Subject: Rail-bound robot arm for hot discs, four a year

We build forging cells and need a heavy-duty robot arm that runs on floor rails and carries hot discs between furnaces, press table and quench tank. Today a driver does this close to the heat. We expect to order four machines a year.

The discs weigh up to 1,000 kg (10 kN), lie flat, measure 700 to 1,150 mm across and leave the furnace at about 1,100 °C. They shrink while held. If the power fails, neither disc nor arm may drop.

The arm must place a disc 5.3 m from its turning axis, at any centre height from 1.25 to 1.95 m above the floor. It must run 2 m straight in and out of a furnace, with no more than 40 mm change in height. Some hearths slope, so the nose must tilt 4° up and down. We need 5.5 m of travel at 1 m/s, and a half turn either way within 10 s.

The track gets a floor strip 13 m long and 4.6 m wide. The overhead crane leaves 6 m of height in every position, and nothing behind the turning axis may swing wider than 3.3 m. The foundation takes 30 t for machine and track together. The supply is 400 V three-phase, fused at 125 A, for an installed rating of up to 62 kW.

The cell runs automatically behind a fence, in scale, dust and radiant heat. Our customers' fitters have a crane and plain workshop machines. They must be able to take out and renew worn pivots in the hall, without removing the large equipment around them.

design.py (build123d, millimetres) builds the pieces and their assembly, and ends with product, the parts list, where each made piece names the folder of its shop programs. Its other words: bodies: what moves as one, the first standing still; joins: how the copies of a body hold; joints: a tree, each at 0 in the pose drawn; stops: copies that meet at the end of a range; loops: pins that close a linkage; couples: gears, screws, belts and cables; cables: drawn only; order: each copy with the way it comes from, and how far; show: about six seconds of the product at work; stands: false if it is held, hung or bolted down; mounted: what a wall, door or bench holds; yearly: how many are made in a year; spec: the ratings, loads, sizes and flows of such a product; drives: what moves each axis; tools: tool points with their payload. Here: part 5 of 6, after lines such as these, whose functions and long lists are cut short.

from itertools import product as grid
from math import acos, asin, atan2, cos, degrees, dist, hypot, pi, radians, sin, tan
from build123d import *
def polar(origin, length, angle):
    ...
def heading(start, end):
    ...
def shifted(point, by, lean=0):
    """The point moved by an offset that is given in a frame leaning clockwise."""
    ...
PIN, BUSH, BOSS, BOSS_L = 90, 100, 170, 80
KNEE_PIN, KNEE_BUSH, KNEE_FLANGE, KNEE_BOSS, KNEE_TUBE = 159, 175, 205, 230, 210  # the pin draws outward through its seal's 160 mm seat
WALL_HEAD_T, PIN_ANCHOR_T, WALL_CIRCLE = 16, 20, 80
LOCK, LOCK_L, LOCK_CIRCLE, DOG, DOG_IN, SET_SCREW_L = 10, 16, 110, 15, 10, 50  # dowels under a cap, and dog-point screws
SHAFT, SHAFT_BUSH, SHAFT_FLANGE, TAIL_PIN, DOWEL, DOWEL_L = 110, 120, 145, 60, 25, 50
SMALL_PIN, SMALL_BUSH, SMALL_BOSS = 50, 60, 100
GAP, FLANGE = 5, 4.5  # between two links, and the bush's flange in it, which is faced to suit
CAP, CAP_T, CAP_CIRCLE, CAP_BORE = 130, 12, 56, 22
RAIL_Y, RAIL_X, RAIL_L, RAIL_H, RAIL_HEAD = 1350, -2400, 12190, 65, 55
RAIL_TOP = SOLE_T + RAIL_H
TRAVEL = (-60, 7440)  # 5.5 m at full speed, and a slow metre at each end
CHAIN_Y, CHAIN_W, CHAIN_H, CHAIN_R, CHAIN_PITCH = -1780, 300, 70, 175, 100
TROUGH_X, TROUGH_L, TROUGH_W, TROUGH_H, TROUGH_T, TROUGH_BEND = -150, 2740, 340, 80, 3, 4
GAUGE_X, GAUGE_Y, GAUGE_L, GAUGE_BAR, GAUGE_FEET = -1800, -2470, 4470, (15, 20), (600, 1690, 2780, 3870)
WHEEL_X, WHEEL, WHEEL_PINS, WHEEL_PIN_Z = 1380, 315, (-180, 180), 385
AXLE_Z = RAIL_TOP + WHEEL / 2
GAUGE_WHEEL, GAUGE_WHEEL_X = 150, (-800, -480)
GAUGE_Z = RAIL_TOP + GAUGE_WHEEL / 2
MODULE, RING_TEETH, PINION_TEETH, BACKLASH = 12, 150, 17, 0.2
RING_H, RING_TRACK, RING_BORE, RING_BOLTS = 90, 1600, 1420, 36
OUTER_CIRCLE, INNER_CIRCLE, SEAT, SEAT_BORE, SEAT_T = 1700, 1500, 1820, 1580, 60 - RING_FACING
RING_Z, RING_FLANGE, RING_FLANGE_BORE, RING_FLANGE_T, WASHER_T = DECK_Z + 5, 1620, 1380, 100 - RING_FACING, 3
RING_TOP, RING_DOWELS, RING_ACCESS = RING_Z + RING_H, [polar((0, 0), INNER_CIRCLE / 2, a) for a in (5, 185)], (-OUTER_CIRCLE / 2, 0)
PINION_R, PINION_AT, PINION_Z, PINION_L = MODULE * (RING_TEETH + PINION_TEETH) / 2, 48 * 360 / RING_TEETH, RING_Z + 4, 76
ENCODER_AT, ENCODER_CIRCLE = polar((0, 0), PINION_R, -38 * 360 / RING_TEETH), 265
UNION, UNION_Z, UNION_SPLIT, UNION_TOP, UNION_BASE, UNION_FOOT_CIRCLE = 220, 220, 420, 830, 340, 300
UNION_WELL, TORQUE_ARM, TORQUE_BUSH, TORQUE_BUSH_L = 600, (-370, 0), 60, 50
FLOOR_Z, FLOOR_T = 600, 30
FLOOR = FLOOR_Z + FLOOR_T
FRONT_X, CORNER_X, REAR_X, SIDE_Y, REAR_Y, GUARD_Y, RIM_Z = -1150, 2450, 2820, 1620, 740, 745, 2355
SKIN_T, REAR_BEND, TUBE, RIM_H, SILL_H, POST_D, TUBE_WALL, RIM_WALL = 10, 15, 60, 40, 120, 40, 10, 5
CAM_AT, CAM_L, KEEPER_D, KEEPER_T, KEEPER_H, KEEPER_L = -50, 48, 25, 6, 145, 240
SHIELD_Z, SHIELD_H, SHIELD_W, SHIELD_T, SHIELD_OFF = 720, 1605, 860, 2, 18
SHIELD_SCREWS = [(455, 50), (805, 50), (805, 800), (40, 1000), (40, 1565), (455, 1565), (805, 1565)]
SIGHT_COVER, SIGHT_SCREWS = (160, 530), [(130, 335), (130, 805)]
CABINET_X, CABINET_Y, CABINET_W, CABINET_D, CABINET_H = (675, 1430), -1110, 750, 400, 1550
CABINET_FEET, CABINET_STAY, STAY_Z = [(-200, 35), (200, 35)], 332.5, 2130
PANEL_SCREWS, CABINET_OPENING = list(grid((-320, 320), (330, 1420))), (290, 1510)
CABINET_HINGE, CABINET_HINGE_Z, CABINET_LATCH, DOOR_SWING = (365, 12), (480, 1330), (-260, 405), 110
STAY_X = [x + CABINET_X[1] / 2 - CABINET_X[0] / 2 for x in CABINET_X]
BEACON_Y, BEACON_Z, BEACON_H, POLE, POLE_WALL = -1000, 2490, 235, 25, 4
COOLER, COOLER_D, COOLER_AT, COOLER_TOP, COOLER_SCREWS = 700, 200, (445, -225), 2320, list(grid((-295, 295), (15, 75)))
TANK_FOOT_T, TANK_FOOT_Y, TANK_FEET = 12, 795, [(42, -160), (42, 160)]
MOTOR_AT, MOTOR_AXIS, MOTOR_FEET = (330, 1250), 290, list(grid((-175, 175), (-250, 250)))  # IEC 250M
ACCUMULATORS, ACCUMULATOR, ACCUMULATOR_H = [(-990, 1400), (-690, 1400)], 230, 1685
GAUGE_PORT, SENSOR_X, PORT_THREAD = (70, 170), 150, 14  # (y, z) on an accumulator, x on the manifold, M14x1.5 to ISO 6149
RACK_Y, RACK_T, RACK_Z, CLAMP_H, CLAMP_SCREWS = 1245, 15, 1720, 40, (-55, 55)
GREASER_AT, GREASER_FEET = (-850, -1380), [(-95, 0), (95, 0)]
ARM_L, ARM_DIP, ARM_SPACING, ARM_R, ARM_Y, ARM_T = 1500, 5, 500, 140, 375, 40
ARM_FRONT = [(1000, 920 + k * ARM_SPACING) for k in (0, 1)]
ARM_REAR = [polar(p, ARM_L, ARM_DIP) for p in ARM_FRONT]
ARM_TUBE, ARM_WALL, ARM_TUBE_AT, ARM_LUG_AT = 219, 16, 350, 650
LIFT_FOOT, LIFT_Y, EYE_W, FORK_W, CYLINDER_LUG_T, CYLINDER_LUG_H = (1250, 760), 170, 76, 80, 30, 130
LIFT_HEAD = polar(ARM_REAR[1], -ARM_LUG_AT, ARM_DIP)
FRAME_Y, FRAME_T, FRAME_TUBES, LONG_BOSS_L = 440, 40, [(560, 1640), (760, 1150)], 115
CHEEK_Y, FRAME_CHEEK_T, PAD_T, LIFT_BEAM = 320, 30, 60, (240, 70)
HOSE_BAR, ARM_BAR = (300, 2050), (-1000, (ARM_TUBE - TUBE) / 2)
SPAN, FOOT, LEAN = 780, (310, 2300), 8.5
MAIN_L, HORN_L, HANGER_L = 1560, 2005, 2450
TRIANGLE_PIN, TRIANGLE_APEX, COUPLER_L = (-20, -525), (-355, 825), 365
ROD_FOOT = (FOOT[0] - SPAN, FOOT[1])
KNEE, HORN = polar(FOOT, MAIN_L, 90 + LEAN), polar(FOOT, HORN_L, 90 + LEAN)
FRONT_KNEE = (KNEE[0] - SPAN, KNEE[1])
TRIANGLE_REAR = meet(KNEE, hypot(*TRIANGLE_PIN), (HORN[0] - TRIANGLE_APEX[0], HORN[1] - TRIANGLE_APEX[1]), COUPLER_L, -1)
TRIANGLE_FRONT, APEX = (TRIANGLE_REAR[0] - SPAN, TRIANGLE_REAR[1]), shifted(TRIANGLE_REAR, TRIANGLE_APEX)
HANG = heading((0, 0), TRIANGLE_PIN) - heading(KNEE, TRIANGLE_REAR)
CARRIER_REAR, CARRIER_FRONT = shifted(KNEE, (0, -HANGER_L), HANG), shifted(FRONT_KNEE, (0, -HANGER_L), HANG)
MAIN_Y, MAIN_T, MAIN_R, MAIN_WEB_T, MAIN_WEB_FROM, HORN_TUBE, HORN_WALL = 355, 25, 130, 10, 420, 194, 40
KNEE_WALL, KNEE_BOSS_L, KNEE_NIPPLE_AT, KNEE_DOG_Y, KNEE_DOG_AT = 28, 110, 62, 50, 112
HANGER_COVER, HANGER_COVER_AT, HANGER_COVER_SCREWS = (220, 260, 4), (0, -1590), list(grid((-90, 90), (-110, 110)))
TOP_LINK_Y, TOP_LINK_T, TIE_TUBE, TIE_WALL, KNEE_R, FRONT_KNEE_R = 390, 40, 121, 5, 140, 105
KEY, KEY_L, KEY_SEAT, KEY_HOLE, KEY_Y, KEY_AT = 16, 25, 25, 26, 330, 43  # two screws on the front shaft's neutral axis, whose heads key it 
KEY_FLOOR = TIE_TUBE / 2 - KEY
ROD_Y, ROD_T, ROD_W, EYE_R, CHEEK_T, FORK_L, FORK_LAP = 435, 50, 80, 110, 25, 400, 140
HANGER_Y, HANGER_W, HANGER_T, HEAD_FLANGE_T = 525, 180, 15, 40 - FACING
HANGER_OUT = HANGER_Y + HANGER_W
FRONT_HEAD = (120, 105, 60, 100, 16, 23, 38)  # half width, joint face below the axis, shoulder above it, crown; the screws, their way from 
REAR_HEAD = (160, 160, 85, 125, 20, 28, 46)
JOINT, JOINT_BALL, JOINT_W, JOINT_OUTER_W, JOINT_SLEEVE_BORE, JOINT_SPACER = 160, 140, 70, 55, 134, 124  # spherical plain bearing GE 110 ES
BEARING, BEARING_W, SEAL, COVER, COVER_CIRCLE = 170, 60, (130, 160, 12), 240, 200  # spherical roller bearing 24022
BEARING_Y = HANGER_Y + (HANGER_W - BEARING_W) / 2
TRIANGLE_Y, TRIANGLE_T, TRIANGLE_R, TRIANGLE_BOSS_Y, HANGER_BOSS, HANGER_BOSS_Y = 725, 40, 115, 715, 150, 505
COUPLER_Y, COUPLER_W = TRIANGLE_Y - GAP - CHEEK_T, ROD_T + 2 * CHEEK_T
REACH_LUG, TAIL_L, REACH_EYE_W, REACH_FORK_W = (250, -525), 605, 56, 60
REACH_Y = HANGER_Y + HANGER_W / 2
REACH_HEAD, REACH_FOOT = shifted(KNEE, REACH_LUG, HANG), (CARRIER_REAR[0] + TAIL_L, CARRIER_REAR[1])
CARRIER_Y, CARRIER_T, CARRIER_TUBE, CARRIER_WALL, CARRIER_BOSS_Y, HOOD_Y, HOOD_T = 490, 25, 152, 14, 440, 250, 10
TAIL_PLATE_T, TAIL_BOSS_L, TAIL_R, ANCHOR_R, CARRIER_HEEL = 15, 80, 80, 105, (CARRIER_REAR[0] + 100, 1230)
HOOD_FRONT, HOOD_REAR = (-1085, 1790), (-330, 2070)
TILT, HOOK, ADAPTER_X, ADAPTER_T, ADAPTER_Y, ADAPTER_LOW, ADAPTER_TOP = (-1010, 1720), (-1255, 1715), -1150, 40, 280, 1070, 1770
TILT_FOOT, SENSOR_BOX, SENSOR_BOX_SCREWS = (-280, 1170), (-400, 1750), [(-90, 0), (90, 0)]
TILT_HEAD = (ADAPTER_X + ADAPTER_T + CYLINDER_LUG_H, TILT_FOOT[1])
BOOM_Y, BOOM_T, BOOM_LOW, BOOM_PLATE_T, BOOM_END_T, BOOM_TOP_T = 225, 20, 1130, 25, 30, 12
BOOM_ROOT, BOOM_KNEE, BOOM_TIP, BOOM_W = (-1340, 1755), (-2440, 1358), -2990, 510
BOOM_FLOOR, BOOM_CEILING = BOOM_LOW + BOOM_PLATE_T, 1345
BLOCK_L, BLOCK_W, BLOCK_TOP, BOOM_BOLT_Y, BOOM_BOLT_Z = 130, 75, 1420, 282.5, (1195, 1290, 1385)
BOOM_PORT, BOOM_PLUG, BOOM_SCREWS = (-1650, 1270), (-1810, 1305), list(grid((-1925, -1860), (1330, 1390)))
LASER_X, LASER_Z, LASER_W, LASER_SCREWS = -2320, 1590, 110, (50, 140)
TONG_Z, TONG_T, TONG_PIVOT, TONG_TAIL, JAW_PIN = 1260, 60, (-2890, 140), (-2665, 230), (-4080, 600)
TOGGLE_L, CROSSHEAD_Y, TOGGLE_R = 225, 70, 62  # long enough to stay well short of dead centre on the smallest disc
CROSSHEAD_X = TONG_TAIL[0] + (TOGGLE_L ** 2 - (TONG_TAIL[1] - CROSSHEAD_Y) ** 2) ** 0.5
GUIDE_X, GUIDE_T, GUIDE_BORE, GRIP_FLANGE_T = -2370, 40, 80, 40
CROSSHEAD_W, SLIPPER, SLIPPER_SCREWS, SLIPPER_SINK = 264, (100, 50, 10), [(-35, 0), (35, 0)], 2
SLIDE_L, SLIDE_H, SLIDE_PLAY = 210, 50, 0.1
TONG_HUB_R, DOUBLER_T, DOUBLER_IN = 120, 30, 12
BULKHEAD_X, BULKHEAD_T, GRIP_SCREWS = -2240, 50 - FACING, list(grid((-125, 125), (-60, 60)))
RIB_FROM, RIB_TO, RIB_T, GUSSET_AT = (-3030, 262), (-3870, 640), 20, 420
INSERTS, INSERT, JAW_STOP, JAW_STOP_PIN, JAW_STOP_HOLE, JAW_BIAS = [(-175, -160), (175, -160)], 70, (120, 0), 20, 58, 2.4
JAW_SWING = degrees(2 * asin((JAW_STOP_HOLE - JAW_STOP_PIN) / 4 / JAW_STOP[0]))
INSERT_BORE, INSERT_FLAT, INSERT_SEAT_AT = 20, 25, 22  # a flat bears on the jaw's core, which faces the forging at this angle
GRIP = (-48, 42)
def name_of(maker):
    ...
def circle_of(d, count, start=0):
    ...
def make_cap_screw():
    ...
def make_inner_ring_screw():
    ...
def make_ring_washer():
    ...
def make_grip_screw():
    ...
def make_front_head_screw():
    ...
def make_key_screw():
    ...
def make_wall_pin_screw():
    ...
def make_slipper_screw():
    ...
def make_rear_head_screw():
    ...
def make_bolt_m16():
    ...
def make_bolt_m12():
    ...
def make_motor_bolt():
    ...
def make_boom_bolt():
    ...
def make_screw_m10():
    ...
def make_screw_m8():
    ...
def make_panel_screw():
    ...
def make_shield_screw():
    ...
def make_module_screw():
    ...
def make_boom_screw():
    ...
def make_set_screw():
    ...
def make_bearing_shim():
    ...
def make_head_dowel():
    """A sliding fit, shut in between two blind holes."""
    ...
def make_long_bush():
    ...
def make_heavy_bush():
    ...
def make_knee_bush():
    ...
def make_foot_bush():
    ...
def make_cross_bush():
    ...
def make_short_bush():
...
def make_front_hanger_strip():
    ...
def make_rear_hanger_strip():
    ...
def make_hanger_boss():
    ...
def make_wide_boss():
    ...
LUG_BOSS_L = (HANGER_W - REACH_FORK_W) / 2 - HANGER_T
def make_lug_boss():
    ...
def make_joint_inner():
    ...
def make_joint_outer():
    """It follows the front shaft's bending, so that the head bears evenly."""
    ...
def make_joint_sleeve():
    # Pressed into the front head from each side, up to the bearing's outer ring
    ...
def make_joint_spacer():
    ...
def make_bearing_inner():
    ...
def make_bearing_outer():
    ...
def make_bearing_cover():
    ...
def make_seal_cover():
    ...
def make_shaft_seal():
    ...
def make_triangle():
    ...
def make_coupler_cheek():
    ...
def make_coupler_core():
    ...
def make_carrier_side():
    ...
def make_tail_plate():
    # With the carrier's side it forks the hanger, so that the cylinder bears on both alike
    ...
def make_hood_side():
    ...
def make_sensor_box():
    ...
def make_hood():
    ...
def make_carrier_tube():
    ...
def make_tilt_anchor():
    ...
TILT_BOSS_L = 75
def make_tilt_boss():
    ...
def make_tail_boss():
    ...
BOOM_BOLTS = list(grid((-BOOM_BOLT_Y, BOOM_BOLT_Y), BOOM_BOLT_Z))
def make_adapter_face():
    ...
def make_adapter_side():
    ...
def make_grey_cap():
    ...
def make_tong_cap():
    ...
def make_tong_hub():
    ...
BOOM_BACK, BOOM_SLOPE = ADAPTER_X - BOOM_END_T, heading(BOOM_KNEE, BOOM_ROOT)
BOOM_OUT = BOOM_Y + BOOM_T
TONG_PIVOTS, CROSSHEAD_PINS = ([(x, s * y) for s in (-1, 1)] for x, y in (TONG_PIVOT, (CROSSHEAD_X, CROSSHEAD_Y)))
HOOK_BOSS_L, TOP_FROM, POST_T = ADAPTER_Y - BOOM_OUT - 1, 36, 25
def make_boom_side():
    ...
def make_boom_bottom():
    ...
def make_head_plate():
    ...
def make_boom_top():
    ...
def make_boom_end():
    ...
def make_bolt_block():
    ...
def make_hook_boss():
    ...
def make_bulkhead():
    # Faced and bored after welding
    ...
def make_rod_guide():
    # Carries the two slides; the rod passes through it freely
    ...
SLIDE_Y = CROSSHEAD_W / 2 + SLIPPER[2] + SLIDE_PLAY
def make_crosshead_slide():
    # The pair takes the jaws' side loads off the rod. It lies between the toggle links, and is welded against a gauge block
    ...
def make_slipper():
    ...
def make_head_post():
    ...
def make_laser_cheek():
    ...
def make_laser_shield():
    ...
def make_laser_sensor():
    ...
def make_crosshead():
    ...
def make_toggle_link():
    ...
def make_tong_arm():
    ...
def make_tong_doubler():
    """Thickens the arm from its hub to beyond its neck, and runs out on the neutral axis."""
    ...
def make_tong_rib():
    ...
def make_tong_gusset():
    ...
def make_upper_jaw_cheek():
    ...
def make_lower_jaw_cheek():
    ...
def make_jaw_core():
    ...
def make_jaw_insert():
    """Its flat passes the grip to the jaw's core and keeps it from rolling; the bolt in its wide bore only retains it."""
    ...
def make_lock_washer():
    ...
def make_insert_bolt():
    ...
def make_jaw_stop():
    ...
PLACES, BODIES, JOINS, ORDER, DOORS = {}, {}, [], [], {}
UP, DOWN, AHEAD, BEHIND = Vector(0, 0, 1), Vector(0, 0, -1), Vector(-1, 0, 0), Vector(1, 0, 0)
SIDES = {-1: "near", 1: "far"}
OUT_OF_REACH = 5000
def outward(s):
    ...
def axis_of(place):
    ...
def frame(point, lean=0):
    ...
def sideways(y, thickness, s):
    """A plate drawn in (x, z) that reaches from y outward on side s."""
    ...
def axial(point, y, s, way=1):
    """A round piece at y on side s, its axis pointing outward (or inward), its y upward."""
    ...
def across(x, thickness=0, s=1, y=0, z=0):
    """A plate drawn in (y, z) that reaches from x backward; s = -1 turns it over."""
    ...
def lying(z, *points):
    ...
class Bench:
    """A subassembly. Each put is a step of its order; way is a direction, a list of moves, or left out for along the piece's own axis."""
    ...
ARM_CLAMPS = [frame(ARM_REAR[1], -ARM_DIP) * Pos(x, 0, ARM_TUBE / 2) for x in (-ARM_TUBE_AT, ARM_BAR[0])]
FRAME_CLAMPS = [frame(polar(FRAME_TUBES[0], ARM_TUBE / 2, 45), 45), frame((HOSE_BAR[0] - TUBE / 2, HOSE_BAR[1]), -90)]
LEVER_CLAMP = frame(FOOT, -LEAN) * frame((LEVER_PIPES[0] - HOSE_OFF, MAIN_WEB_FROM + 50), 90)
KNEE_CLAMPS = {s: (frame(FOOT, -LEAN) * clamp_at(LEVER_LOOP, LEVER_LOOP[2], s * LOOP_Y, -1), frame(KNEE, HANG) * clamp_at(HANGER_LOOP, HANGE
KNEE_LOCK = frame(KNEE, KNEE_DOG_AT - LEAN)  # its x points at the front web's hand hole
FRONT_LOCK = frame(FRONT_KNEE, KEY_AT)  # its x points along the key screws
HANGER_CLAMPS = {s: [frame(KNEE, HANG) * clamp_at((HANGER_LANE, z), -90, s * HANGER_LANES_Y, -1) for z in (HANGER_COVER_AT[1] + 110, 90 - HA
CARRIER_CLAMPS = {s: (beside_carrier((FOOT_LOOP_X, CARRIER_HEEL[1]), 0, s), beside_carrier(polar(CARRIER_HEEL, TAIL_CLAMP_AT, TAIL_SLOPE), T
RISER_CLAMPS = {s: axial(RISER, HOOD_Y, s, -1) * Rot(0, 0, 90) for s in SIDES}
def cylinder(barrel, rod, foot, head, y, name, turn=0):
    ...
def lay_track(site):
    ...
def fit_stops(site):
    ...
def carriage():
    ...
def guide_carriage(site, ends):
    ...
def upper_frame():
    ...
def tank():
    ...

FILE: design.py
def cabinet(x, name, plate, layout):
    bench, at = Bench(name, "upper frame"), Pos(x, CABINET_Y, FLOOR)
    face = lambda depth: at * axial((0, 0), depth, -1)
    box = bench.put(make_cabinet, at)
    bench.put(plate, face(PANEL_OFF), way=[UP * 45, outward(-1) * 1000])
    front = face(PANEL_OFF + PANEL_T)
    bench.screw(make_panel_screw, front, PANEL_SCREWS)
    for entry in layout:
        bench.put(entry[0], front * Pos(*entry[1:]))
    bench.screw(make_module_screw, front * Pos(0, 0, TAB_T), [p for entry in layout for p in module_screws(*entry)])
    if plate is make_control_panel:
        bench.screw(make_board_spacer, board := front * Pos(*BOARD_AT), BOARD_HOLES)
        bench.put(make_brake_board, board * Pos(0, 0, BOARD_OFF))
        bench.screw(make_board_screw, board * Pos(0, 0, BOARD_OFF + BOARD_T), BOARD_HOLES)
    body, outside = f"{name} door", face(CABINET_D)
    leaf, place = Bench(body, body), outside * Pos(*CABINET_LATCH)
    sheet = leaf.put(make_switch_door if plate is make_power_panel else make_cabinet_door, outside)
    latch, cam = leaf.unit((make_door_latch, place, None), (make_latch_cam, place, f"{body} cam"), way=outward(-1))
    JOINS.append([latch, *sheet, "snap"])
    bench.fit(leaf, [UP * 40, AHEAD * 15, outward(-1) * 1000])
    if plate is make_power_panel:
        bench.put(make_switch_handle, outside * Pos(*MAIN_SWITCH_AT), body=body, travel=40)
    pivot = at * Pos(CABINET_HINGE[0], -CABINET_D - CABINET_HINGE[1], CABINET_HINGE_Z[0])
    DOORS[body] = pivot, [(f"{body} cam", place * Pos(0, CAM_AT, 0), latch, cam)], *box, ("near middle door", "near rear door")
    return bench


def equip(site):
    floor = Pos(0, 0, FLOOR)
    cooler = SLANT * Pos(*COOLER_AT, COOLER_TOP)
    fan = cooler * axial((0, -COOLER / 2), COOLER_D / 2, -1)
    site.unit((make_cooler, cooler, None), (make_cooler_fan, fan, None), way=[AHEAD * 150, UP * 3000])
    site.screw(make_screw_m10, cooler * Pos(0, 0, SKIN_T), COOLER_SCREWS)
    site.fit(tank())
    site.screw(make_bolt_m12, floor * Pos(0, 0, TANK_FOOT_T), TANK_BOLTS[:2], then=[AHEAD * 600, UP * 4000])
    site.screw(make_bolt_m12, floor * Pos(0, 0, TANK_FOOT_T), TANK_BOLTS[2:], travel=OUT_OF_REACH)
    pump_set, motor = Bench("pump set", "upper frame"), floor * Pos(*MOTOR_AT)
    bell = motor * across(MOTOR_FACE, z=MOTOR_AXIS)
    pump_set.unit((make_pump_motor, motor, None), (make_motor_rotor, bell, "pump rotor"), way=UP)
    pump_set.unit((make_main_pump, bell, None), (make_pump_rotor, bell, "pump rotor"), way=BEHIND)
    pump_set.screw(make_bolt_m16, bell * Pos(0, 0, 20), BELL_BOLTS, travel=45)
    site.fit(pump_set, [UP * 200, AHEAD * 250, UP * 4000])
    site.screw(make_motor_bolt, floor * Pos(0, 0, 50), MOTOR_BOLTS, travel=100)
    bottles = []
    for k, (x, y) in enumerate(ACCUMULATORS):
        bottle = Bench(f"accumulator {k + 1}", "upper frame")
        bottles += bottle.put(make_accumulator, Pos(x, y, FLOOR))
        bottle.put(make_pressure_gauge, axial((x, FLOOR + GAUGE_PORT[1]), y + GAUGE_PORT[0], 1), travel=100)
        site.fit(bottle, [UP * 100, BEHIND * 60, UP * 4000])
    for bottle, (x, y) in zip(bottles, ACCUMULATORS):
        site.put(make_bottle_clamp, Pos(x, y, RACK_Z), way=[UP * 560, BEHIND * 40, UP * 2000], clamp=[bottle])
        site.put(make_bolt_m12, *[axial((x + dx, RACK_Z), RACK_Y, 1, -1) for dx in CLAMP_SCREWS], travel=60)
    site.put(make_grease_pump, *lying(FLOOR, GREASER_AT))
    site.fit(cabinet(CABINET_X[0], "control cabinet", make_control_panel, CONTROL_LAYOUT))
    site.fit(cabinet(CABINET_X[1], "power cabinet", make_power_panel, POWER_LAYOUT))
    site.screw(make_bolt_m12, floor * Pos(0, 0, 12), ACCUMULATOR_BOLTS + GREASER_BOLTS + CABINET_BOLTS, travel=OUT_OF_REACH)
    site.put(make_bolt_m12, *[axial((x + dx, STAY_Z), -CABINET_Y - STAY_PLATE_T, -1, -1) for x in CABINET_X for dx, _ in CABINET_STAYS][1:], travel=60)
    beacon = Pos(STAY_X[0], BEACON_Y, BEACON_Z)
    JOINS.append([site.unit((make_beacon_foot, beacon, None), (make_beacon_lens, beacon, None), way=UP)[0], "Beacon pole-1", "clamp"])


def fit_shields(site):
    for s, maker in ((-1, make_near_shield), (1, make_far_shield)):
        face = lambda off: across(FRONT_X - off, s=-1, y=s * GUARD_Y, z=SHIELD_Z)
        spots = lambda points: [(-s * u, v) for u, v in points]
        site.screw(make_shield_spacer, face(0), spots(SHIELD_SCREWS + SIGHT_SCREWS * (s < 0)))
        site.put(maker, across(FRONT_X - SHIELD_OFF - SHIELD_T, SHIELD_T, s, s * GUARD_Y, SHIELD_Z), way=AHEAD)
        site.screw(make_shield_screw, face(SHIELD_OFF + SHIELD_T), spots(SHIELD_SCREWS))
        if s < 0:
            site.put(make_sight_cover, face(SHIELD_OFF + SHIELD_T))
            site.screw(make_shield_screw, face(SHIELD_OFF + 2 * SHIELD_T), SIGHT_SCREWS)


def lift_arm(k, name):
    bench, at, boss_y = Bench(name, name), frame(ARM_REAR[k], -ARM_DIP), FRAME_Y - GAP - BOSS_L
    tube = bench.put(make_arm_tube, at * axial((-ARM_TUBE_AT, 0), -ARM_Y, 1))
    for y, s in grid((LIFT_Y - FORK_W / 2 - CYLINDER_LUG_T, LIFT_Y + FORK_W / 2) * k, SIDES):
        bench.put(make_arm_lug, at * sideways(y, CYLINDER_LUG_T, s), way=outward(s), weld=tube)
    plates, seats = [], []
    for s in SIDES:
        plates += bench.put(make_arm_plate, at * sideways(ARM_Y, ARM_T, s), way=outward(s), weld=tube)
        seats += [(p, s, bench.put(make_arm_boss, at * axial(p, boss_y, s), weld=plates[-1:])) for p in ((0, 0), (-ARM_L, 0))]
    if k:
        bar = bench.put(make_arm_bar, at * axial(ARM_BAR, -ARM_Y, 1), way=UP, weld=plates)
        for place, seat in zip(ARM_CLAMPS, (tube, bar)):
            bench.put(make_wide_hose_clamp, place, weld=seat)
    for p, s, boss in seats:
        bench.bush(make_heavy_bush, p, (boss_y, boss_y + BOSS_L), s, boss, at)
    return bench


def lifting_frame():
    bench = Bench("lifting frame", "lifting frame")
    tubes = [bench.put(make_frame_tube, axial(p, -FRAME_Y, 1), way=AHEAD)[0] for p in FRAME_TUBES[:1]]
    plates = {-1: bench.put(make_frame_plate, sideways(FRAME_Y, FRAME_T, -1), weld=tubes)}
    tubes += bench.put(make_frame_tube, axial(FRAME_TUBES[1], -FRAME_Y, 1), weld=plates[-1])
    for s in SIDES:
        bench.put(make_frame_cheek, sideways(CHEEK_Y, FRAME_CHEEK_T, s), way=outward(1), weld=tubes)
    plates[1] = bench.put(make_frame_plate, sideways(FRAME_Y, FRAME_T, 1), way=outward(1), weld=tubes)
    bar = bench.put(make_hose_bar, axial(HOSE_BAR, -FRAME_Y, 1), way=UP, weld=plates[-1] + plates[1])
    for place, seat in zip(FRAME_CLAMPS, (tubes[:1], bar)):
        bench.put(make_wide_hose_clamp, place, weld=seat)
    for s in SIDES:
        bench.put(make_long_boss, axial(FOOT, MAIN_Y + MAIN_T + GAP, s), weld=plates[s])
    for s in SIDES:
        bench.bush(make_short_bush, ROD_FOOT, (FRAME_Y, FRAME_Y + FRAME_T), s, plates[s])
    return bench


def main_lever():
    bench, at, out = Bench("main lever", "main lever"), frame(FOOT, -LEAN), MAIN_Y + MAIN_T
    tube = bench.put(make_horn_tube, at * axial((0, HORN_L), GAP - COUPLER_Y, 1))
    sides, feet = [], {}
    for s in SIDES:
        bench.put(make_horn_plug, at * axial((0, HORN_L), COUPLER_Y - GAP - BOSS_L, s) * Rot(0, 0, 90 * s), weld=tube)
        sides += bench.put(make_main_side, at * sideways(MAIN_Y, MAIN_T, s), way=outward(s), weld=tube)
        feet[s] = bench.put(make_foot_boss, at * axial((0, 0), out - BOSS_L, s), weld=sides[-1:])
    bench.put(make_knee_tube, KNEE_LOCK * axial((0, 0), -KNEE_TUBE_Y, 1), weld=sides)
    taper, webs = degrees(atan2(MAIN_R - HORN_TIP[0], HORN_TIP[1] - MAIN_L)), []
    for face, web in ((at, make_front_web), (at * Rot(0, 0, 180), make_lower_web)):
        way = -Plane(face).x_dir
        seam = bench.put(make_web_stiffener, face * Pos(-MAIN_R - 5, 0, SEAM_AT), way=way, weld=sides)
        webs += bench.put(web, face * frame((2 * MAIN_WEB_T - MAIN_R, MAIN_WEB_FROM), -90), way=way, weld=sides + seam)
        if web is make_front_web:
            bench.put(make_wide_hose_clamp, LEVER_CLAMP, weld=webs)
        bench.put(make_upper_web, face * frame((2 * MAIN_WEB_T - MAIN_R, SEAM_AT + SEAM_T), taper - 90), way=way, weld=sides + seam)
    for s, side in zip(SIDES, sides):
        bench.bracketed_clamp(make_loop_bracket, KNEE_CLAMPS[s][0], s * out, [side])
        bench.bush(make_foot_bush, (0, 0), (out - BOSS_L, out), s, feet[s], at)
        bench.put(make_grease_nipple, at * Pos(0, s * (out - BOSS_L / 2), -BOSS / 2) * Rot(180, 0, 0))
    return bench


def top_link():
    bench = Bench("top link", "top link")
    tube = bench.put(make_tie_tube, FRONT_LOCK * axial((0, 0), -TOP_LINK_Y, 1))
    links = {s: bench.put(make_top_link, frame(KNEE) * sideways(TOP_LINK_Y, TOP_LINK_T, s), way=outward(s), weld=tube) for s in SIDES}
    for s in SIDES:
        boss = bench.put(make_knee_boss, axial(KNEE, TOP_LINK_Y, s) * Rot(0, 0, -90 * s), weld=links[s])
        bench.bush(make_knee_bush, KNEE, (TOP_LINK_Y, KNEE_BOSS_OUT), s, boss)
        bench.put(make_grease_nipple, across(KNEE[0] + KNEE_BOSS / 2, y=s * (TOP_LINK_Y + KNEE_NIPPLE_AT), z=KNEE[1]))
    return bench


def levelling_rod(s):
    bench, at = Bench(f"{SIDES[s]} rod", f"{SIDES[s]} rod"), frame(ROD_FOOT, -LEAN)
    rod = bench.put(make_levelling_rod, at * sideways(ROD_Y, ROD_T, s))
    for y, k in ((ROD_Y - CHEEK_T, -s), (ROD_Y + ROD_T, s)):
        bench.put(make_fork_cheek, at * sideways(y, CHEEK_T, s), way=outward(k), weld=rod)
    bench.bush(make_rod_bush, FRONT_KNEE, (ROD_Y, ROD_Y + ROD_T), s, rod)
    bench.put(make_grease_nipple, at * Pos(0, s * (ROD_Y + ROD_T / 2), MAIN_L + EYE_R))
    return bench

def hanger(s, rear):
    name = f"{SIDES[s]} {'rear' if rear else 'front'} hanger"
    bench, at, head = Bench(name, name), frame(KNEE if rear else FRONT_KNEE, HANG), REAR_HEAD if rear else FRONT_HEAD
    side, flat, flange, block_, screw = ((make_rear_hanger_side, make_rear_hanger_strip, make_rear_flange, make_rear_head, make_rear_head_screw) if rear else
                                         (make_front_hanger_side, make_front_hanger_strip, make_front_flange, make_front_head, make_front_head_screw))
    middle, up = at * Pos(0, s * REACH_Y, 0), axis_of(at)
    plates = bench.put(side, at * sideways(HANGER_Y, HANGER_T, s))
    boss = bench.put(make_hanger_boss, at * axial(TRIANGLE_PIN, HANGER_BOSS_Y, s), weld=plates)
    boss += bench.put(make_wide_boss, at * axial((0, -HANGER_L), HANGER_Y, s), weld=plates)
    plates += bench.put(make_rear_hanger_face if rear else side, at * sideways(HANGER_OUT - HANGER_T, HANGER_T, s), way=outward(s), weld=boss)
    for plate, y in zip(plates * rear, (HANGER_Y + HANGER_T, HANGER_OUT - HANGER_T - LUG_BOSS_L)):
        bench.put(make_lug_boss, at * axial(REACH_LUG, y, s), way=BEHIND, weld=[plate])
    strips = []
    for face in (middle * Rot(0, 0, 180), middle):
        strips += bench.put(flat, face * frame((HANGER_T - head[0], -HANGER_L), -90), way=[-Plane(face).x_dir * 18, up * 3000], weld=plates)
        if rear and len(strips) == 1:  # the pipes are laid in before the front strip closes the box
            bench.put(make_hose_clamp, *HANGER_CLAMPS[s], way=[up * 100, AHEAD * 1000], weld=strips)
            bench.bracketed_clamp(make_loop_bracket, KNEE_CLAMPS[s][1], s * HANGER_Y, plates[:1])
    bench.put(flange, middle * Pos(0, 0, -head[1] - HEAD_FLANGE_T), weld=plates + strips)
    bench.put(make_head_dowel, *[middle * Pos(*p, -head[1] - DOWEL_L / 2) for p in head_dowels(head)])
    top = bench.put(block_, middle * axial((0, 0), -HANGER_W / 2, 1), way=up)
    bench.screw(screw, middle * Pos(0, 0, head[2]), head_screws(head), travel=400)
    bench.bush(make_cross_bush, (0, -HANGER_L), (HANGER_Y, HANGER_OUT), s, boss[1:], at)
    if rear:
        cover = bench.put(make_seal_cover, inner := at * axial((0, 0), HANGER_Y, s, -1))
        bench.screw(make_cap_screw, inner * Pos(0, 0, CAP_T), COVER_SCREWS)
        bench.put(make_shaft_seal, inner * Pos(0, 0, -1), press=cover)
        pin = KNEE_LOCK * axial((0, 0), 0, s) * Rot(0, 0, 90 - 90 * s)
        seat = bench.put(make_knee_pin, pin, way=outward(-s), body="main lever")
        ring = axial(KNEE, BEARING_Y, s)
        JOINS.append([bench.unit((make_bearing_inner, ring, "main lever"), (make_bearing_outer, ring, None), way=outward(s))[0], *seat, "press"])
        bench.cap(pin * Pos(0, 0, BEARING_Y + BEARING_W), body="main lever")
        bench.put(make_bearing_shim, ring * Pos(0, 0, BEARING_W))
        bench.put(make_bearing_cover, outer := at * axial((0, 0), HANGER_OUT, s))
        bench.screw(make_cap_screw, outer * Pos(0, 0, CAP_T), COVER_SCREWS)
        bench.put(make_grease_nipple, middle * across(head[0]), travel=25)
        bench.put(make_hanger_cover, lid := at * axial(HANGER_COVER_AT, HANGER_OUT, s))
        bench.screw(make_screw_m8, lid * Pos(0, 0, HANGER_COVER[2]), HANGER_COVER_SCREWS)
    else:
        ring = axial(FRONT_KNEE, REACH_Y, s)
        bench.put(make_joint_sleeve, axial(FRONT_KNEE, HANGER_Y, s), way=outward(-s), press=top)
        bench.unit((make_joint_inner, ring, "top link"), (make_joint_outer, ring, None), way=outward(s))
        bench.put(make_joint_sleeve, ring * Pos(0, 0, JOINT_OUTER_W / 2), press=top)
    return bench


def triangle(s):
    bench = Bench(f"{SIDES[s]} triangle", f"{SIDES[s]} triangle")
    plate = bench.put(make_triangle, frame(TRIANGLE_FRONT) * sideways(TRIANGLE_Y, TRIANGLE_T, s))
    seats = [(p, bench.put(make_bush_boss, axial(p, TRIANGLE_BOSS_Y, s), weld=plate)) for p in (TRIANGLE_FRONT, TRIANGLE_REAR)]
    for p, boss in seats:
        bench.bush(make_foot_bush, p, (TRIANGLE_BOSS_Y, TRIANGLE_BOSS_Y + BOSS_L), s, boss)
    bench.bush(make_short_bush, APEX, (TRIANGLE_Y, TRIANGLE_Y + TRIANGLE_T), s, plate)
    return bench


def coupler(s):
    bench, at = Bench(f"{SIDES[s]} coupler", f"{SIDES[s]} coupler"), frame(APEX, -heading(APEX, HORN))
    core = bench.put(make_coupler_core, at * sideways(COUPLER_Y + CHEEK_T, ROD_T, s))
    cheeks = [bench.put(make_coupler_cheek, at * sideways(y, CHEEK_T, s), way=outward(k), weld=core)[0] for y, k in ((COUPLER_Y, -s), (COUPLER_Y + CHEEK_T + ROD_T, s))]
    JOINS.extend([name, *core, "press"] for name in bench.bush(make_long_bush, HORN, (COUPLER_Y, COUPLER_Y + COUPLER_W), s, cheeks))
    return bench


def carrier():
    bench, pins = Bench("carrier", "carrier"), (CARRIER_FRONT, CARRIER_REAR)
    anchors = bench.put(make_tilt_anchor, sideways(FORK_W / 2, CYLINDER_LUG_T, -1))
    tubes = bench.put(make_carrier_tube, *[axial(p, -CARRIER_BOSS_Y, 1) for p in pins], weld=anchors)
    bench.put(make_tilt_anchor, sideways(FORK_W / 2, CYLINDER_LUG_T, 1), way=outward(1), weld=tubes)
    hood_sides, seats = [], {}
    for s in SIDES:
        hood_sides += bench.put(make_hood_side, sideways(HOOD_Y, CARRIER_T, s), way=outward(s), weld=tubes)
        seats[s] = bench.put(make_tilt_boss, axial(TILT, HOOD_Y + CARRIER_T - TILT_BOSS_L, s), weld=hood_sides[-1:])
        bench.put(make_hose_clamp, RISER_CLAMPS[s], way=DOWN, weld=hood_sides[-1:])
        bosses = [bench.put(make_pin_boss, axial(p, CARRIER_BOSS_Y, s), weld=[tube])[0] for p, tube in zip(pins, tubes)]
        side = bench.put(make_carrier_side, sideways(CARRIER_Y, CARRIER_T, s), way=outward(s), weld=bosses)
        bench.put(make_tail_boss, axial(REACH_FOOT, REACH_Y - REACH_FORK_W / 2 - TAIL_BOSS_L, s), weld=side)
        for clamp in CARRIER_CLAMPS[s]:
            bench.bracketed_clamp(make_carrier_bracket, clamp, s * (CARRIER_Y + CARRIER_T), side)
    bench.put(make_hood, frame(HOOD_FRONT, -heading(HOOD_FRONT, HOOD_REAR)), weld=hood_sides)
    for s in SIDES:
        inner = HOOD_Y + CARRIER_T - TILT_BOSS_L
        bench.bush(make_small_bush, TILT, (inner, inner + TILT_BOSS_L), s, seats[s])
        bench.put(make_grease_nipple, Pos(TILT[0], s * (inner + TILT_BOSS_L / 2), TILT[1] - SMALL_BOSS / 2) * Rot(180, 0, 0), travel=25)
    box = axial(SENSOR_BOX, HOOD_Y, 1, -1)
    bench.put(make_sensor_box, box, way=[outward(-1) * 50, BEHIND * 2000])
    bench.screw(make_screw_m8, box * Pos(0, 0, 4), SENSOR_BOX_SCREWS, then=[BEHIND * 2000])
    adapter = Bench("adapter", "adapter")
    face = adapter.put(make_adapter_face, across(ADAPTER_X))
    for s in SIDES:
        adapter.put(make_cylinder_lug, frame((ADAPTER_X + ADAPTER_T, TILT_HEAD[1]), 90) * sideways(FORK_W / 2, CYLINDER_LUG_T, s), way=BEHIND, weld=face)
        adapter.put(make_adapter_side, sideways(ADAPTER_Y, CARRIER_T, s), way=outward(s), weld=face)
    bench.fit(adapter, AHEAD)
    shaft = axial(TILT, -ADAPTER_SHAFT_L / 2, 1)
    bench.pin(make_adapter_shaft, shaft, ADAPTER_SHAFT_L, "adapter", make_grey_cap)
    bench.unit(*cylinder(make_tilt_barrel, make_tilt_rod, TILT_FOOT, TILT_HEAD, 0, "tilt"), way=DOWN)
    for p, body in ((TILT_FOOT, "carrier"), (TILT_HEAD, "adapter")):
        bench.clip_pin(make_cylinder_pin, axial(p, CYLINDER_GRIP / 2, -1), CYLINDER_GRIP, body)
    return bench


def linkage():
    bench = Bench("linkage", "lifting frame")
    bench.fit(lifting_frame())
    for k, name in enumerate(("lower arm", "upper arm")):
        bench.fit(lift_arm(k, name), BEHIND)
        for s in SIDES:
            bench.flanged_pin(make_arm_pin, axial(ARM_FRONT[k], FRAME_Y + FRAME_T, s), ARM_PIN_L)
    bench.fit(main_lever())
    bench.put(make_foot_shaft, axial(FOOT, -FOOT_SHAFT_L / 2, 1))
    for s in SIDES:
        bench.cap(axial(FOOT, FOOT_SHAFT_L / 2, s), locked=True)
    bench.fit(top_link(), AHEAD)
    horn, front_knee = frame(HORN, -LEAN), frame(FRONT_KNEE, 180)
    shafts = [(make_horn_shaft, horn, HORN_SHAFT_L, "main lever"), (make_front_shaft, front_knee, FRONT_SHAFT_L, "top link")]
    for s, side in SIDES.items():
        bench.fit(levelling_rod(s), AHEAD)
        bench.pin(make_fork_pin, frame(ROD_FOOT, -LEAN) * axial((0, 0), ROD_Y - CHEEK_T, s), FORK_PIN_L, f"{side} rod", greased=1, locked=-s)
    bench.fit(carrier(), AHEAD)
    shafts += [(make_cross_shaft, frame(p), CROSS_SHAFT_L, "carrier") for p in (CARRIER_FRONT, CARRIER_REAR)]
    for maker, at, length, body in shafts:
        bench.put(maker, at * axial((0, 0), -length / 2, 1), body=body)
    bench.put(make_set_screw, *[horn * across(PIN / 2 - DOG_IN + SET_SCREW_L, y=s * HORN_DOG_Y) for s in SIDES], body="main lever", travel=80)
    bench.put(make_key_screw, *[FRONT_LOCK * across(KEY_FLOOR, y=s * KEY_Y) for s in SIDES], body="top link", travel=80)
    for s, side in SIDES.items():
        bench.put(make_rod_spacer, axial(FRONT_KNEE, ROD_Y + ROD_T + GAP, s), body="top link")
        bench.put(make_joint_spacer, axial(FRONT_KNEE, HANGER_Y - GAP, s), body="top link")
        bench.fit(hanger(s, rear=False), outward(s))
        bench.put(make_joint_spacer, axial(FRONT_KNEE, REACH_Y + JOINT_W / 2, s), body="top link")
        bench.fit(hanger(s, rear=True), outward(s))
        bench.put(make_set_screw, KNEE_LOCK * across(KNEE_PIN / 2 - DOG_IN + SET_SCREW_L, y=s * KNEE_DOG_Y), body="main lever", travel=600)
        bench.unit(*cylinder(make_reach_barrel, make_reach_rod, REACH_FOOT, REACH_HEAD, s * REACH_Y, f"{side} reach"), way=BEHIND)
        bench.pin(make_lug_pin, axial(REACH_HEAD, HANGER_Y, s), HANGER_W, f"{side} rear hanger", make_small_cap)
        tail = Bench(f"{side} tail plate", "carrier")
        plate = tail.put(make_tail_plate, sideways(TAIL_PLATE_Y, TAIL_PLATE_T, s))
        tail.put(make_tail_boss, axial(REACH_FOOT, REACH_Y + REACH_FORK_W / 2, s), weld=plate)
        bench.fit(tail, outward(s))
        bench.clip_pin(make_tail_pin, axial(REACH_FOOT, REACH_Y + TAIL_GRIP / 2, s), TAIL_GRIP, "carrier")
        bench.cap(front_knee * axial((0, 0), FRONT_SHAFT_L / 2, s), body="top link", greased=True)
        for p in (CARRIER_FRONT, CARRIER_REAR):
            bench.cap(axial(p, CROSS_SHAFT_L / 2, s), make_cross_cap, "carrier", locked=s < 0)
        bench.fit(coupler(s), outward(s))
        bench.cap(horn * axial((0, 0), HORN_SHAFT_L / 2, s), body="main lever", greased=True)
        bench.fit(triangle(s), [AHEAD * 400, outward(s) * 2000])
        for p, end in ((TRIANGLE_FRONT, "front"), (TRIANGLE_REAR, "rear")):
            bench.pin(make_triangle_pin, frame(p, HANG) * axial((0, 0), HANGER_BOSS_Y, s), TRIANGLE_PIN_L, f"{side} {end} hanger", greased=1, locked=-1)
        bench.pin(make_fork_pin, frame(APEX, -heading(APEX, HORN)) * axial((0, 0), COUPLER_Y, s), FORK_PIN_L, f"{side} coupler", greased=1, locked=-s)
    return bench


def tong(s):
    side = SIDES[s]
    bench, low = Bench(f"{side} tong", f"{side} tong"), TONG_Z - TONG_T / 2
    at = lambda p, z: Pos(p[0], s * p[1], z)
    flat = lambda p, z, thickness: at(p, z) if s > 0 else at(p, z + thickness) * Rot(180, 0, 0)
    over = Rot(180, 0, 0)
    arm = bench.put(make_tong_arm, flat((0, 0), low, TONG_T))
    hub = bench.put(make_tong_hub, at(TONG_PIVOT, BOOM_FLOOR + GAP), weld=arm)
    bench.put(make_tong_doubler, flat((0, 0), low - DOUBLER_T, DOUBLER_T), way=DOWN, weld=arm + hub)
    spine, on_edge = at(RIB_FROM, low + TONG_T) * Rot(0, 0, s * heading(RIB_FROM, RIB_TO)), Plane.XZ.offset(-RIB_T / 2).location
    rib = bench.put(make_tong_rib, spine * on_edge, way=UP, weld=arm)
    bench.put(make_tong_gusset, spine * Pos(GUSSET_AT, -s * RIB_T / 2) * Rot(0, 0, -90 * s) * on_edge, way=UP, weld=arm + rib)
    for maker, p, z0, z1, seat in ((make_foot_bush, TONG_PIVOT, BOOM_FLOOR + GAP, BOOM_CEILING - GAP, hub), (make_toggle_bush, TONG_TAIL, low, low + TONG_T, arm),
                                   (make_small_bush, JAW_PIN, low, low + TONG_T, arm)):
        bench.put(maker, at(p, z0) * over, press=seat)
        bench.put(maker, at(p, z1), press=seat)
    jaw, under, above = Bench(f"{side} jaw", f"{side} jaw"), TONG_Z - LINK_GRIP / 2, TONG_Z + LINK_GRIP / 2
    core = jaw.put(make_jaw_core, flat(JAW_PIN, under + CHEEK_T, TONG_T + 2 * GAP))
    jaw.put(make_lower_jaw_cheek, flat(JAW_PIN, under, CHEEK_T), way=DOWN, weld=core)
    jaw.put(make_upper_jaw_cheek, flat(JAW_PIN, above - CHEEK_T, CHEEK_T), way=UP, weld=core)
    seats = [shifted(JAW_PIN, p) for p in INSERTS]
    jaw.put(make_jaw_insert, *[at(p, under + CHEEK_T) * Rot(0, 0, 90 - 90 * s - s * k * INSERT_SEAT_AT) for p, k in zip(seats, SIDES)], way=outward(-s))
    jaw.put(make_lock_washer, *[at(p, above) for p in seats])
    jaw.put(make_insert_bolt, *[at(p, above + WASHER_T) for p in seats])
    bench.fit(jaw, Vector(-1, -s, 0).normalized())
    bench.clip_pin(make_jaw_pin, at(JAW_PIN, above), LINK_GRIP, f"{side} jaw")
    bench.put(make_jaw_stop, at(shifted(JAW_PIN, JAW_STOP), TONG_Z - 55), press=arm)
    for z, way in ((under, DOWN), (above - CHEEK_T, UP)):
        bench.put(make_toggle_link, at(TONG_TAIL, z) * Rot(0, 0, s * heading(TONG_TAIL, (CROSSHEAD_X, CROSSHEAD_Y))), way=way, body=f"{side} toggle")
    bench.clip_pin(make_link_pin, at(TONG_TAIL, above), LINK_GRIP, f"{side} toggle")
    return bench


def boom():
    bench = Bench("boom", "adapter")
    bottom = bench.put(make_boom_bottom, Pos(0, 0, BOOM_LOW))
    sides = [bench.put(make_boom_side, sideways(BOOM_Y, BOOM_T, s), way=UP, weld=bottom)[0] for s in SIDES]
    bulkhead = bench.put(make_bulkhead, across(BULKHEAD_X, z=TONG_Z), way=UP, weld=bottom + sides)
    guide = bench.put(make_rod_guide, across(GUIDE_X, z=TONG_Z), way=UP, weld=bottom + sides)
    for s, side in zip(SIDES, sides):
        bench.put(make_crosshead_slide, Pos(GUIDE_X - SLIDE_L, s * SLIDE_Y, TONG_Z) * Rot(90 - 90 * s, 0, 0) * Pos(0, 0, -SLIDE_H / 2), way=UP, weld=guide + [side])
    end = bench.put(make_boom_end, across(BOOM_BACK), weld=bottom + sides)
    post = bench.put(make_head_post, frame((BOOM_TIP + POST_T, BOOM_FLOOR), -90), way=UP, weld=bottom)
    bench.put(make_head_plate, Pos(0, 0, BOOM_CEILING), weld=sides + post + bulkhead + guide)
    top = bench.put(make_boom_top, frame(BOOM_KNEE, -BOOM_SLOPE), weld=sides)
    for s, side in zip(SIDES, sides):
        bench.put(make_bolt_block, frame((ADAPTER_X - BLOCK_L, BOOM_FLOOR)) * sideways(BOOM_OUT, BLOCK_W, s), way=outward(s), weld=[side] + end)
        bench.put(make_hook_boss, axial(HOOK, BOOM_OUT, s), weld=[side])
    cheeks = bench.put(make_laser_cheek, *[sideways(LASER_W / 2, SKIN_T, s) for s in SIDES], way=UP, weld=top)
    bench.put(make_laser_shield, across(LASER_X - BOOM_T), way=UP, weld=cheeks)
    bench.put(make_laser_sensor, Pos(LASER_X, 0, LASER_Z), way=[BEHIND * 40, UP * 1000])
    for s in SIDES:
        bench.put(make_screw_m10, *[axial((LASER_X + x, LASER_Z), LASER_W / 2 + SKIN_T, s) for x in LASER_SCREWS])
        bench.put(make_screw_plug, axial(BOOM_PLUG, BOOM_OUT, s))
        bench.put(make_boom_screw, *[axial(p, BOOM_OUT, s) for p in BOOM_SCREWS])
    along = lambda x: Pos(x, 0, TONG_Z) * Rot(0, -90, 0)
    flange = BULKHEAD_X + BULKHEAD_T
    bench.unit((make_grip_barrel, along(flange), None), (make_grip_rod, along(CROSSHEAD_X + GRIP_ROD_END), "crosshead"), way=BEHIND)
    bench.screw(make_grip_screw, across(flange + GRIP_FLANGE_T, z=TONG_Z), GRIP_SCREWS, travel=80)
    bench.put(make_grip_accumulator, across(GRIP_BACK, z=TONG_Z + GRIP_PORT))
    head = Bench("crosshead", "crosshead")
    block_ = head.put(make_crosshead, Pos(CROSSHEAD_X, 0, TONG_Z - TONG_T / 2))
    head.put(make_toggle_bush, *lying(TONG_Z + TONG_T / 2, *CROSSHEAD_PINS), press=block_)
    head.put(make_toggle_bush, *[at * Rot(180, 0, 0) for at in lying(TONG_Z - TONG_T / 2, *CROSSHEAD_PINS)], press=block_)
    for s in SIDES:
        head.put(make_slipper, flank := axial((CROSSHEAD_X, TONG_Z), CROSSHEAD_W / 2, s))
        head.screw(make_slipper_screw, flank * Pos(0, 0, SLIPPER[2] - SLIPPER_SINK), SLIPPER_SCREWS)
    bench.fit(head, [AHEAD * 175, outward(-1) * 1000])
    bench.put(make_rod_nut, along(CROSSHEAD_X - GRIP_ROD_END) * Rot(0, 0, 30), way=[AHEAD * 80, outward(-1) * 1000], body="crosshead")
    for (s, side), pivot, pin in zip(SIDES.items(), TONG_PIVOTS, CROSSHEAD_PINS):
        bench.fit(tong(s), Vector(-1, 1.2 * s, 0).normalized())
        bench.pin(make_tong_pin, Pos(*pivot, BOOM_LOW), TONG_PIN_L, cap=make_tong_cap, greased=1, locked=1)
        bench.clip_pin(make_link_pin, Pos(*pin, TONG_Z + LINK_GRIP / 2), LINK_GRIP, f"{side} toggle")
    return bench


def erect():
    site = Bench("site", "track")
    lay_track(site)
    bench, ends = carriage()
    site.fit(bench)
    guide_carriage(site, ends)
    fit_stops(site)
    for k in range(3):
        site.put(make_chain_trough, across(TROUGH_X + k * TROUGH_L, y=CHAIN_Y), travel=12000)
    site.unit((make_lying_chain, Pos(), None), (make_towed_chain, Pos(), "carriage"), way=[UP * 10, BEHIND * 12000])
    site.screw(make_screw_m10, Pos(0, 0, TOW_SEAT + 10), CHAIN_SCREWS, "carriage")
    site.body = "upper frame"
    site.screw(make_head_dowel, Pos(0, 0, RING_TOP - DOWEL_L / 2), RING_DOWELS)
    site.fit(upper_frame())
    for maker, z in ((make_ring_washer, 0), (make_inner_ring_screw, WASHER_T)):
        site.screw(maker, Pos(0, 0, RING_TOP + RING_FLANGE_T + z), circle_of(INNER_CIRCLE, RING_BOLTS), travel=160)
    site.put(make_screw_plug, Pos(*RING_ACCESS, FLOOR), travel=60)
    for at, side in zip(SLEW_DRIVES, SIDES.values()):
        turn = Pos(*at, FLOOR) * Rot(0, 0, heading((0, 0), at))
        site.unit((make_slew_drive, turn, None), (make_slew_shaft, turn, f"{side} pinion"), way=UP)
    site.screw(make_bolt_m16, Pos(0, 0, FLOOR + 20), SLEW_BOLTS, travel=OUT_OF_REACH)
    encoder = Pos(*ENCODER_AT, FLOOR)
    site.unit((make_slew_encoder, encoder, None), (make_measuring_pinion, encoder * Rot(0, 0, heading((0, 0), ENCODER_AT)), "measuring pinion"), way=UP)
    site.screw(make_screw_m10, encoder * Pos(0, 0, 10), ENCODER_SCREWS)
    _, housing = site.unit((make_union_stem, Pos(), "carriage"), (make_union_housing, Pos(), None), way=UP)
    site.screw(make_bolt_m16, Pos(0, 0, UNION_Z + 20), UNION_FEET, "carriage", OUT_OF_REACH)
    site.put(make_torque_bush, Pos(*TORQUE_ARM, FLOOR), press=[housing])
    site.put(make_motor_bolt, Pos(*TORQUE_ARM, FLOOR + TORQUE_BUSH_L), travel=100)
    for s, side in SIDES.items():
        site.unit(*cylinder(make_lift_barrel, make_lift_rod, LIFT_FOOT, LIFT_HEAD, s * LIFT_Y, f"{side} lift"), way=UP)
        site.clip_pin(make_cylinder_pin, axial(LIFT_FOOT, LIFT_Y - CYLINDER_GRIP / 2, s, -1), CYLINDER_GRIP)
    site.fit(linkage())
    for s in SIDES:
        for p in ARM_REAR:
            head = axial(p, FRAME_Y + LONG_BOSS_L - WALL_PIN_L, s, -1)
            site.screw(make_wall_pin, head, [(0, 0)], travel=WALL_PIN_L + 80, then=[UP * 3000])
            site.screw(make_wall_pin_screw, head * Pos(0, 0, WALL_HEAD_T), WALL_SCREWS, travel=300, then=[UP * 3000])
            site.put(make_grease_nipple, head * Pos(0, 0, WALL_HEAD_T), travel=25)
        site.clip_pin(make_cylinder_pin, axial(LIFT_HEAD, LIFT_Y - CYLINDER_GRIP / 2, s, -1), CYLINDER_GRIP, "upper arm")
    equip(site)
    fit_shields(site)
    site.fit(boom(), AHEAD)
    site.pin(make_adapter_shaft, axial(HOOK, -ADAPTER_SHAFT_L / 2, 1), ADAPTER_SHAFT_L, "adapter", make_grey_cap)
    for s in SIDES:
        site.screw(make_boom_bolt, across(ADAPTER_X - BLOCK_L, s=-1), [(-y, z) for y, z in BOOM_BOLTS if y * s > 0], "adapter", 400, [outward(s) * 3000])
    ORDER.extend(site.steps)


def copies(maker):
    piece = maker()
    return [place * piece for place in PLACES[name_of(maker)]]


erect()

# ---------------------------------------------------------------- motion

def spot(point, y=0):
    return [point[0], y, point[1]]


def hinge(name, on, moves, at, axis=(0, 1, 0), **more):
    return {"name": name, "type": "hinge", "on": on, "moves": moves, "at": list(at), "axis": [round(c, 6) + 0 for c in axis], **more}


def ram(name, on, foot, head, y):
    """The barrel's pivot and the rod's slide."""
    along = spot(polar((0, 0), 1, heading(foot, head)))
    return [hinge(f"{name} pivot", on, f"{name} barrel", spot(foot, y)),
            {"name": f"{name} stroke", "type": "slide", "on": f"{name} barrel", "moves": f"{name} rod", "at": spot(head, y), "axis": along}]


def loop(a, b, at, axis=(0, 1, 0)):
    return {"between": [a, b], "at": list(at), "axis": list(axis)}


PLUMB = (0, 0, 1)
JOINTS = [
    {"name": "travel", "type": "slide", "on": "track", "moves": "carriage", "at": [0, 0, RAIL_TOP], "axis": [1, 0, 0], "range": list(TRAVEL)},
    hinge("slew", "carriage", "upper frame", (0, 0, FLOOR_Z), PLUMB, range=[-180, 180]),
    hinge("lift", "upper frame", "upper arm", spot(ARM_REAR[1]), range=[-5, 38]),
    hinge("lower arm pivot", "upper frame", "lower arm", spot(ARM_REAR[0])),
    hinge("frame pivot", "upper arm", "lifting frame", spot(ARM_FRONT[1])),
    hinge("reach", "lifting frame", "main lever", spot(FOOT), (0, -1, 0), range=[-2.5, 35.5]),
    hinge("knee", "main lever", "top link", spot(KNEE)),
    hinge("carrier pivot", "near rear hanger", "carrier", spot(CARRIER_REAR, -REACH_Y)),
    hinge("tilt", "carrier", "adapter", spot(TILT), range=[-5, 5]),
    *ram("tilt", "carrier", TILT_FOOT, TILT_HEAD, 0),
    {"name": "grip", "type": "slide", "on": "adapter", "moves": "crosshead", "at": [CROSSHEAD_X, 0, TONG_Z], "axis": [-1, 0, 0], "range": list(GRIP)},
    hinge("measuring pinion", "upper frame", "measuring pinion", (*ENCODER_AT, PINION_Z), PLUMB),
    hinge("pump", "upper frame", "pump rotor", (*MOTOR_AT, FLOOR + MOTOR_AXIS), (1, 0, 0)),
    *[hinge(f"{name} measuring wheel", "carriage", f"{name} measuring wheel", (x, GAUGE_Y, GAUGE_Z)) for x, name in zip(GAUGE_WHEEL_X, ("first", "second"))],
]

LOOPS = [loop("lower arm", "lifting frame", spot(ARM_FRONT[0])), loop("far rear hanger", "carrier", spot(CARRIER_REAR, REACH_Y)), loop("tilt rod", "adapter", spot(TILT_HEAD))]
COUPLES = [{"follows": f"{name} measuring wheel", "drive": "travel", "between": [f"Measuring wheel-{k + 1}", "Gauge bar-1"], "friction": True} for k, name in enumerate(("first", "second"))]
COUPLES += [{"follows": "measuring pinion", "drive": "slew", "ratio": RING_TEETH / PINION_TEETH, "between": ["Measuring pinion-1", "Outer ring-1"]}]
STOPS = []
for body, (pivot, cams, keeper, covers) in DOORS.items():
    first = {**{name: 90 for door_ in (*covers, body) for name, *_ in DOORS[door_][1]}, **dict.fromkeys(covers, 100)}
    JOINTS.append(hinge(body, "upper frame", body, pivot.position, axis_of(pivot), range=[0, DOOR_SWING], after=first, holds_by=[cams[0][3], keeper], **({"lifts_off": True} if covers else {})))
    if covers:
        STOPS.append({"joint": body, "at": DOOR_SWING, "between": [BODIES[body][0], keeper]})
    JOINTS += [hinge(name, body, name, at.position, axis_of(at), range=[0, 90], holds_by=pair) for name, at, *pair in cams]
for n, (s, side) in enumerate(SIDES.items(), 1):
    level = lambda p: (p[0], s * p[1], TONG_Z)
    jaw_range = [s * JAW_BIAS + k * JAW_SWING for k in (-1, 1)]
    JOINTS += [
        *[hinge(f"{side} {end} wheel", "carriage", f"{side} {end} wheel", (x, s * RAIL_Y, AXLE_Z)) for end, x in (("front", -WHEEL_X), ("rear", WHEEL_X))],
        hinge(f"{side} pinion", "upper frame", f"{side} pinion", (*SLEW_DRIVES[n - 1], PINION_Z), PLUMB),
        *ram(f"{side} lift", "upper frame", LIFT_FOOT, LIFT_HEAD, s * LIFT_Y),
        hinge(f"{side} rod foot", "lifting frame", f"{side} rod", spot(ROD_FOOT, s * (ROD_Y + ROD_T / 2))),
        hinge(f"{side} rear head", "main lever", f"{side} rear hanger", spot(KNEE, s * REACH_Y)),
        hinge(f"{side} front head", "top link", f"{side} front hanger", spot(FRONT_KNEE, s * REACH_Y)),
        hinge(f"{side} triangle pivot", f"{side} rear hanger", f"{side} triangle", spot(TRIANGLE_REAR, s * TRIANGLE_Y)),
        hinge(f"{side} horn", "main lever", f"{side} coupler", spot(HORN, s * TRIANGLE_Y)),
        *ram(f"{side} reach", "carrier", REACH_FOOT, REACH_HEAD, s * REACH_Y),
        hinge(f"{side} tong", "adapter", f"{side} tong", level(TONG_PIVOT), PLUMB),
        hinge(f"{side} toggle", "crosshead", f"{side} toggle", level((CROSSHEAD_X, CROSSHEAD_Y)), PLUMB),
        hinge(f"{side} jaw", f"{side} tong", f"{side} jaw", level(JAW_PIN), PLUMB, range=jaw_range, holds_by="load"),
    ]
    LOOPS += [
        loop(f"{side} lift rod", "upper arm", spot(LIFT_HEAD, s * LIFT_Y)),
        loop(f"{side} rod", "top link", spot(FRONT_KNEE, s * (ROD_Y + ROD_T / 2))),
        loop(f"{side} front hanger", "carrier", spot(CARRIER_FRONT, s * REACH_Y)),
        loop(f"{side} triangle", f"{side} front hanger", spot(TRIANGLE_FRONT, s * TRIANGLE_Y)),
        loop(f"{side} coupler", f"{side} triangle", spot(APEX, s * (TRIANGLE_Y + TRIANGLE_T / 2))),
        loop(f"{side} reach rod", f"{side} rear hanger", spot(REACH_HEAD, s * REACH_Y)),
        loop(f"{side} toggle", f"{side} tong", level(TONG_TAIL), PLUMB),
    ]
    COUPLES += [{"follows": f"{side} {end} wheel", "drive": "travel", "between": [f"Wheel-{n + k}", f"Rail-{n}"], "friction": True} for end, k in (("front", 0), ("rear", 2))]
    COUPLES += [{"follows": f"{side} pinion", "drive": "slew", "ratio": RING_TEETH / PINION_TEETH, "between": [f"Slew shaft-{n}", "Outer ring-1"]}]
    STOPS += [{"joint": f"{side} jaw", "at": end, "between": [f"Lower jaw cheek-{n}", f"Jaw stop-{n}"]} for end in jaw_range]

# Ratings at 160 bar and peaks at 200 bar, where the cylinders' lever is shortest. Travel has four drives; slew, lift and reach have two.
# The cylinders have no brake: their counterbalance and check valves hold the load
# The tongs take discs of 630 to 1290 mm. The controller sets a jaw to 45 kN; the largest disc gets 28 kN at 160 bar and 35 kN at 200.
# The port relief's 210 bar give at most 73 kN, on the smallest disc: 91 MPa in the toggle bushes and 170 MPa in the arms, which bear it.
DRIVES = [
    {"joint": "travel", "by": ["Travel drive-1", "Travel shaft-1"], "rated": 22000, "peak": 27500, "speed": 1200, "brake": True},
    {"joint": "slew", "by": ["Slew drive-1", "Slew shaft-1"], "rated": 58000, "peak": 72000, "speed": 25, "brake": True},
    {"joint": "lift", "by": ["Lift barrel-1", "Lift rod-1"], "rated": 158000, "peak": 197000, "speed": 12, "brake": True},
    {"joint": "reach", "by": ["Reach barrel-1", "Reach rod-1"], "rated": 84000, "peak": 105000, "speed": 12, "brake": True},
    {"joint": "tilt", "by": ["Tilt barrel-1", "Tilt rod-1"], "rated": 69000, "peak": 86000, "speed": 5, "brake": True},
    {"joint": "grip", "by": ["Grip barrel-1", "Grip rod-1"], "rated": 321000, "peak": 402000, "speed": 60, "brake": True},
]

# ---------------------------------------------------------------- hoses and cables
# 400 V, 3 phases and earth, 125 A, from the site in four cores of 50 mm2 through the energy chain and the slip ring:
#   breaker 160 A -> two contactors in series -> soft starter -> pump motor 98 A (4 x 35 mm2)
#                                             -> motor starters -> cooling pump 8 A (4 x 2.5) and cooler fan 2 A (4 x 1.5)
#   breaker 160 A -> breaker 6 A -> power supply 24 V 40 A. Carriage, upper frame and cabinet doors have an earth lead each.
# 24 V, 32 A in all, fused at the supply: controllers 3 A, cabinet fans 2 A; axis controller -> six valve amplifiers, 2 A each (valve trunk);
#   brake board -> its three groups, each through a pair of contactors -> release valves of four travel brakes | two slew brakes | two dump valves, 1.3 A each.
#   The controller sets each brake group by itself, and releases it only while the manifold's pressure sensor shows the accumulators charged;
#   controller -> grease pump 2 A, beacon 0.2 A; controller <- supply pressure, filter, level and temperature switches;
#   control cable, 18 x 1 mm2, between the cabinets' terminal strips, and on from them: safety controller -> the coils of the two main contactors, 0.5 A each,
#   and <- their mirror contacts; controller -> start and 24 V of the soft starter and both motor starters, and <- their run and trip contacts;
#   axis controller <- two travel encoders, ring encoder, slew speed, position sensors of the cylinders, grip pressure, laser sensor;
#   speed monitor <- both travel encoders' sin/cos tracks, looped on from the axis controller's terminals; it compares them with each other;
#   safety controller <- speed monitor, slow switch (whose cams' edges also reset the travel encoders) and end switch (stops the travel).
# The axis controller has slowed to 0.3 m/s before a slow cam. Any faster over one, and the safety controller closes the brakes: from 1.2 m/s
#   the carriage stands after 0.76 m, and the buffers are 1.01 m away. At 0.3 m/s they take 1.1 kJ of their 8.
# The stop button and the cell's gates go to the safety controller in two channels. It drops all contactors and the valves'
#   enable: the brakes close, the accumulators empty, as their gauges show, the cylinders' own valves hold the arm up, and the grip accumulator keeps the tongs pressing.
# Oil, 200 bar, 148 l/min: tank -> pump and accumulators -> manifold -> two lines to each axis, those for travel through the rotary union;
#   dump valves and the pump's relief valve -> dump line DN20 -> tank; leak oil of pump and motors -> tank;
#   tank -> cooling pump -> cooler -> filter. The grease pump feeds the slewing ring's race and teeth.
# The lines to the axes are steel pipe where they are fixed, and hose EN 857 2SC DN16 (250 bar, least radius 170 mm) across the linkage's joints.
#   Each free loop lies between two clamps in the plane in which its joint turns, and is long enough to bend no tighter than 175 mm over the whole range.
# Where one line starts or ends on another there is a union, a tee or a junction box, and a corner at a port is an elbow fitting
CABLES = []
HOSE, WIRE, BUS, SENSE, EARTH, RED = "black rubber", "#303236 plastic", "#6fa080 plastic", "#3f7fc4 plastic", "#9cb828 plastic", "#b8401c plastic"
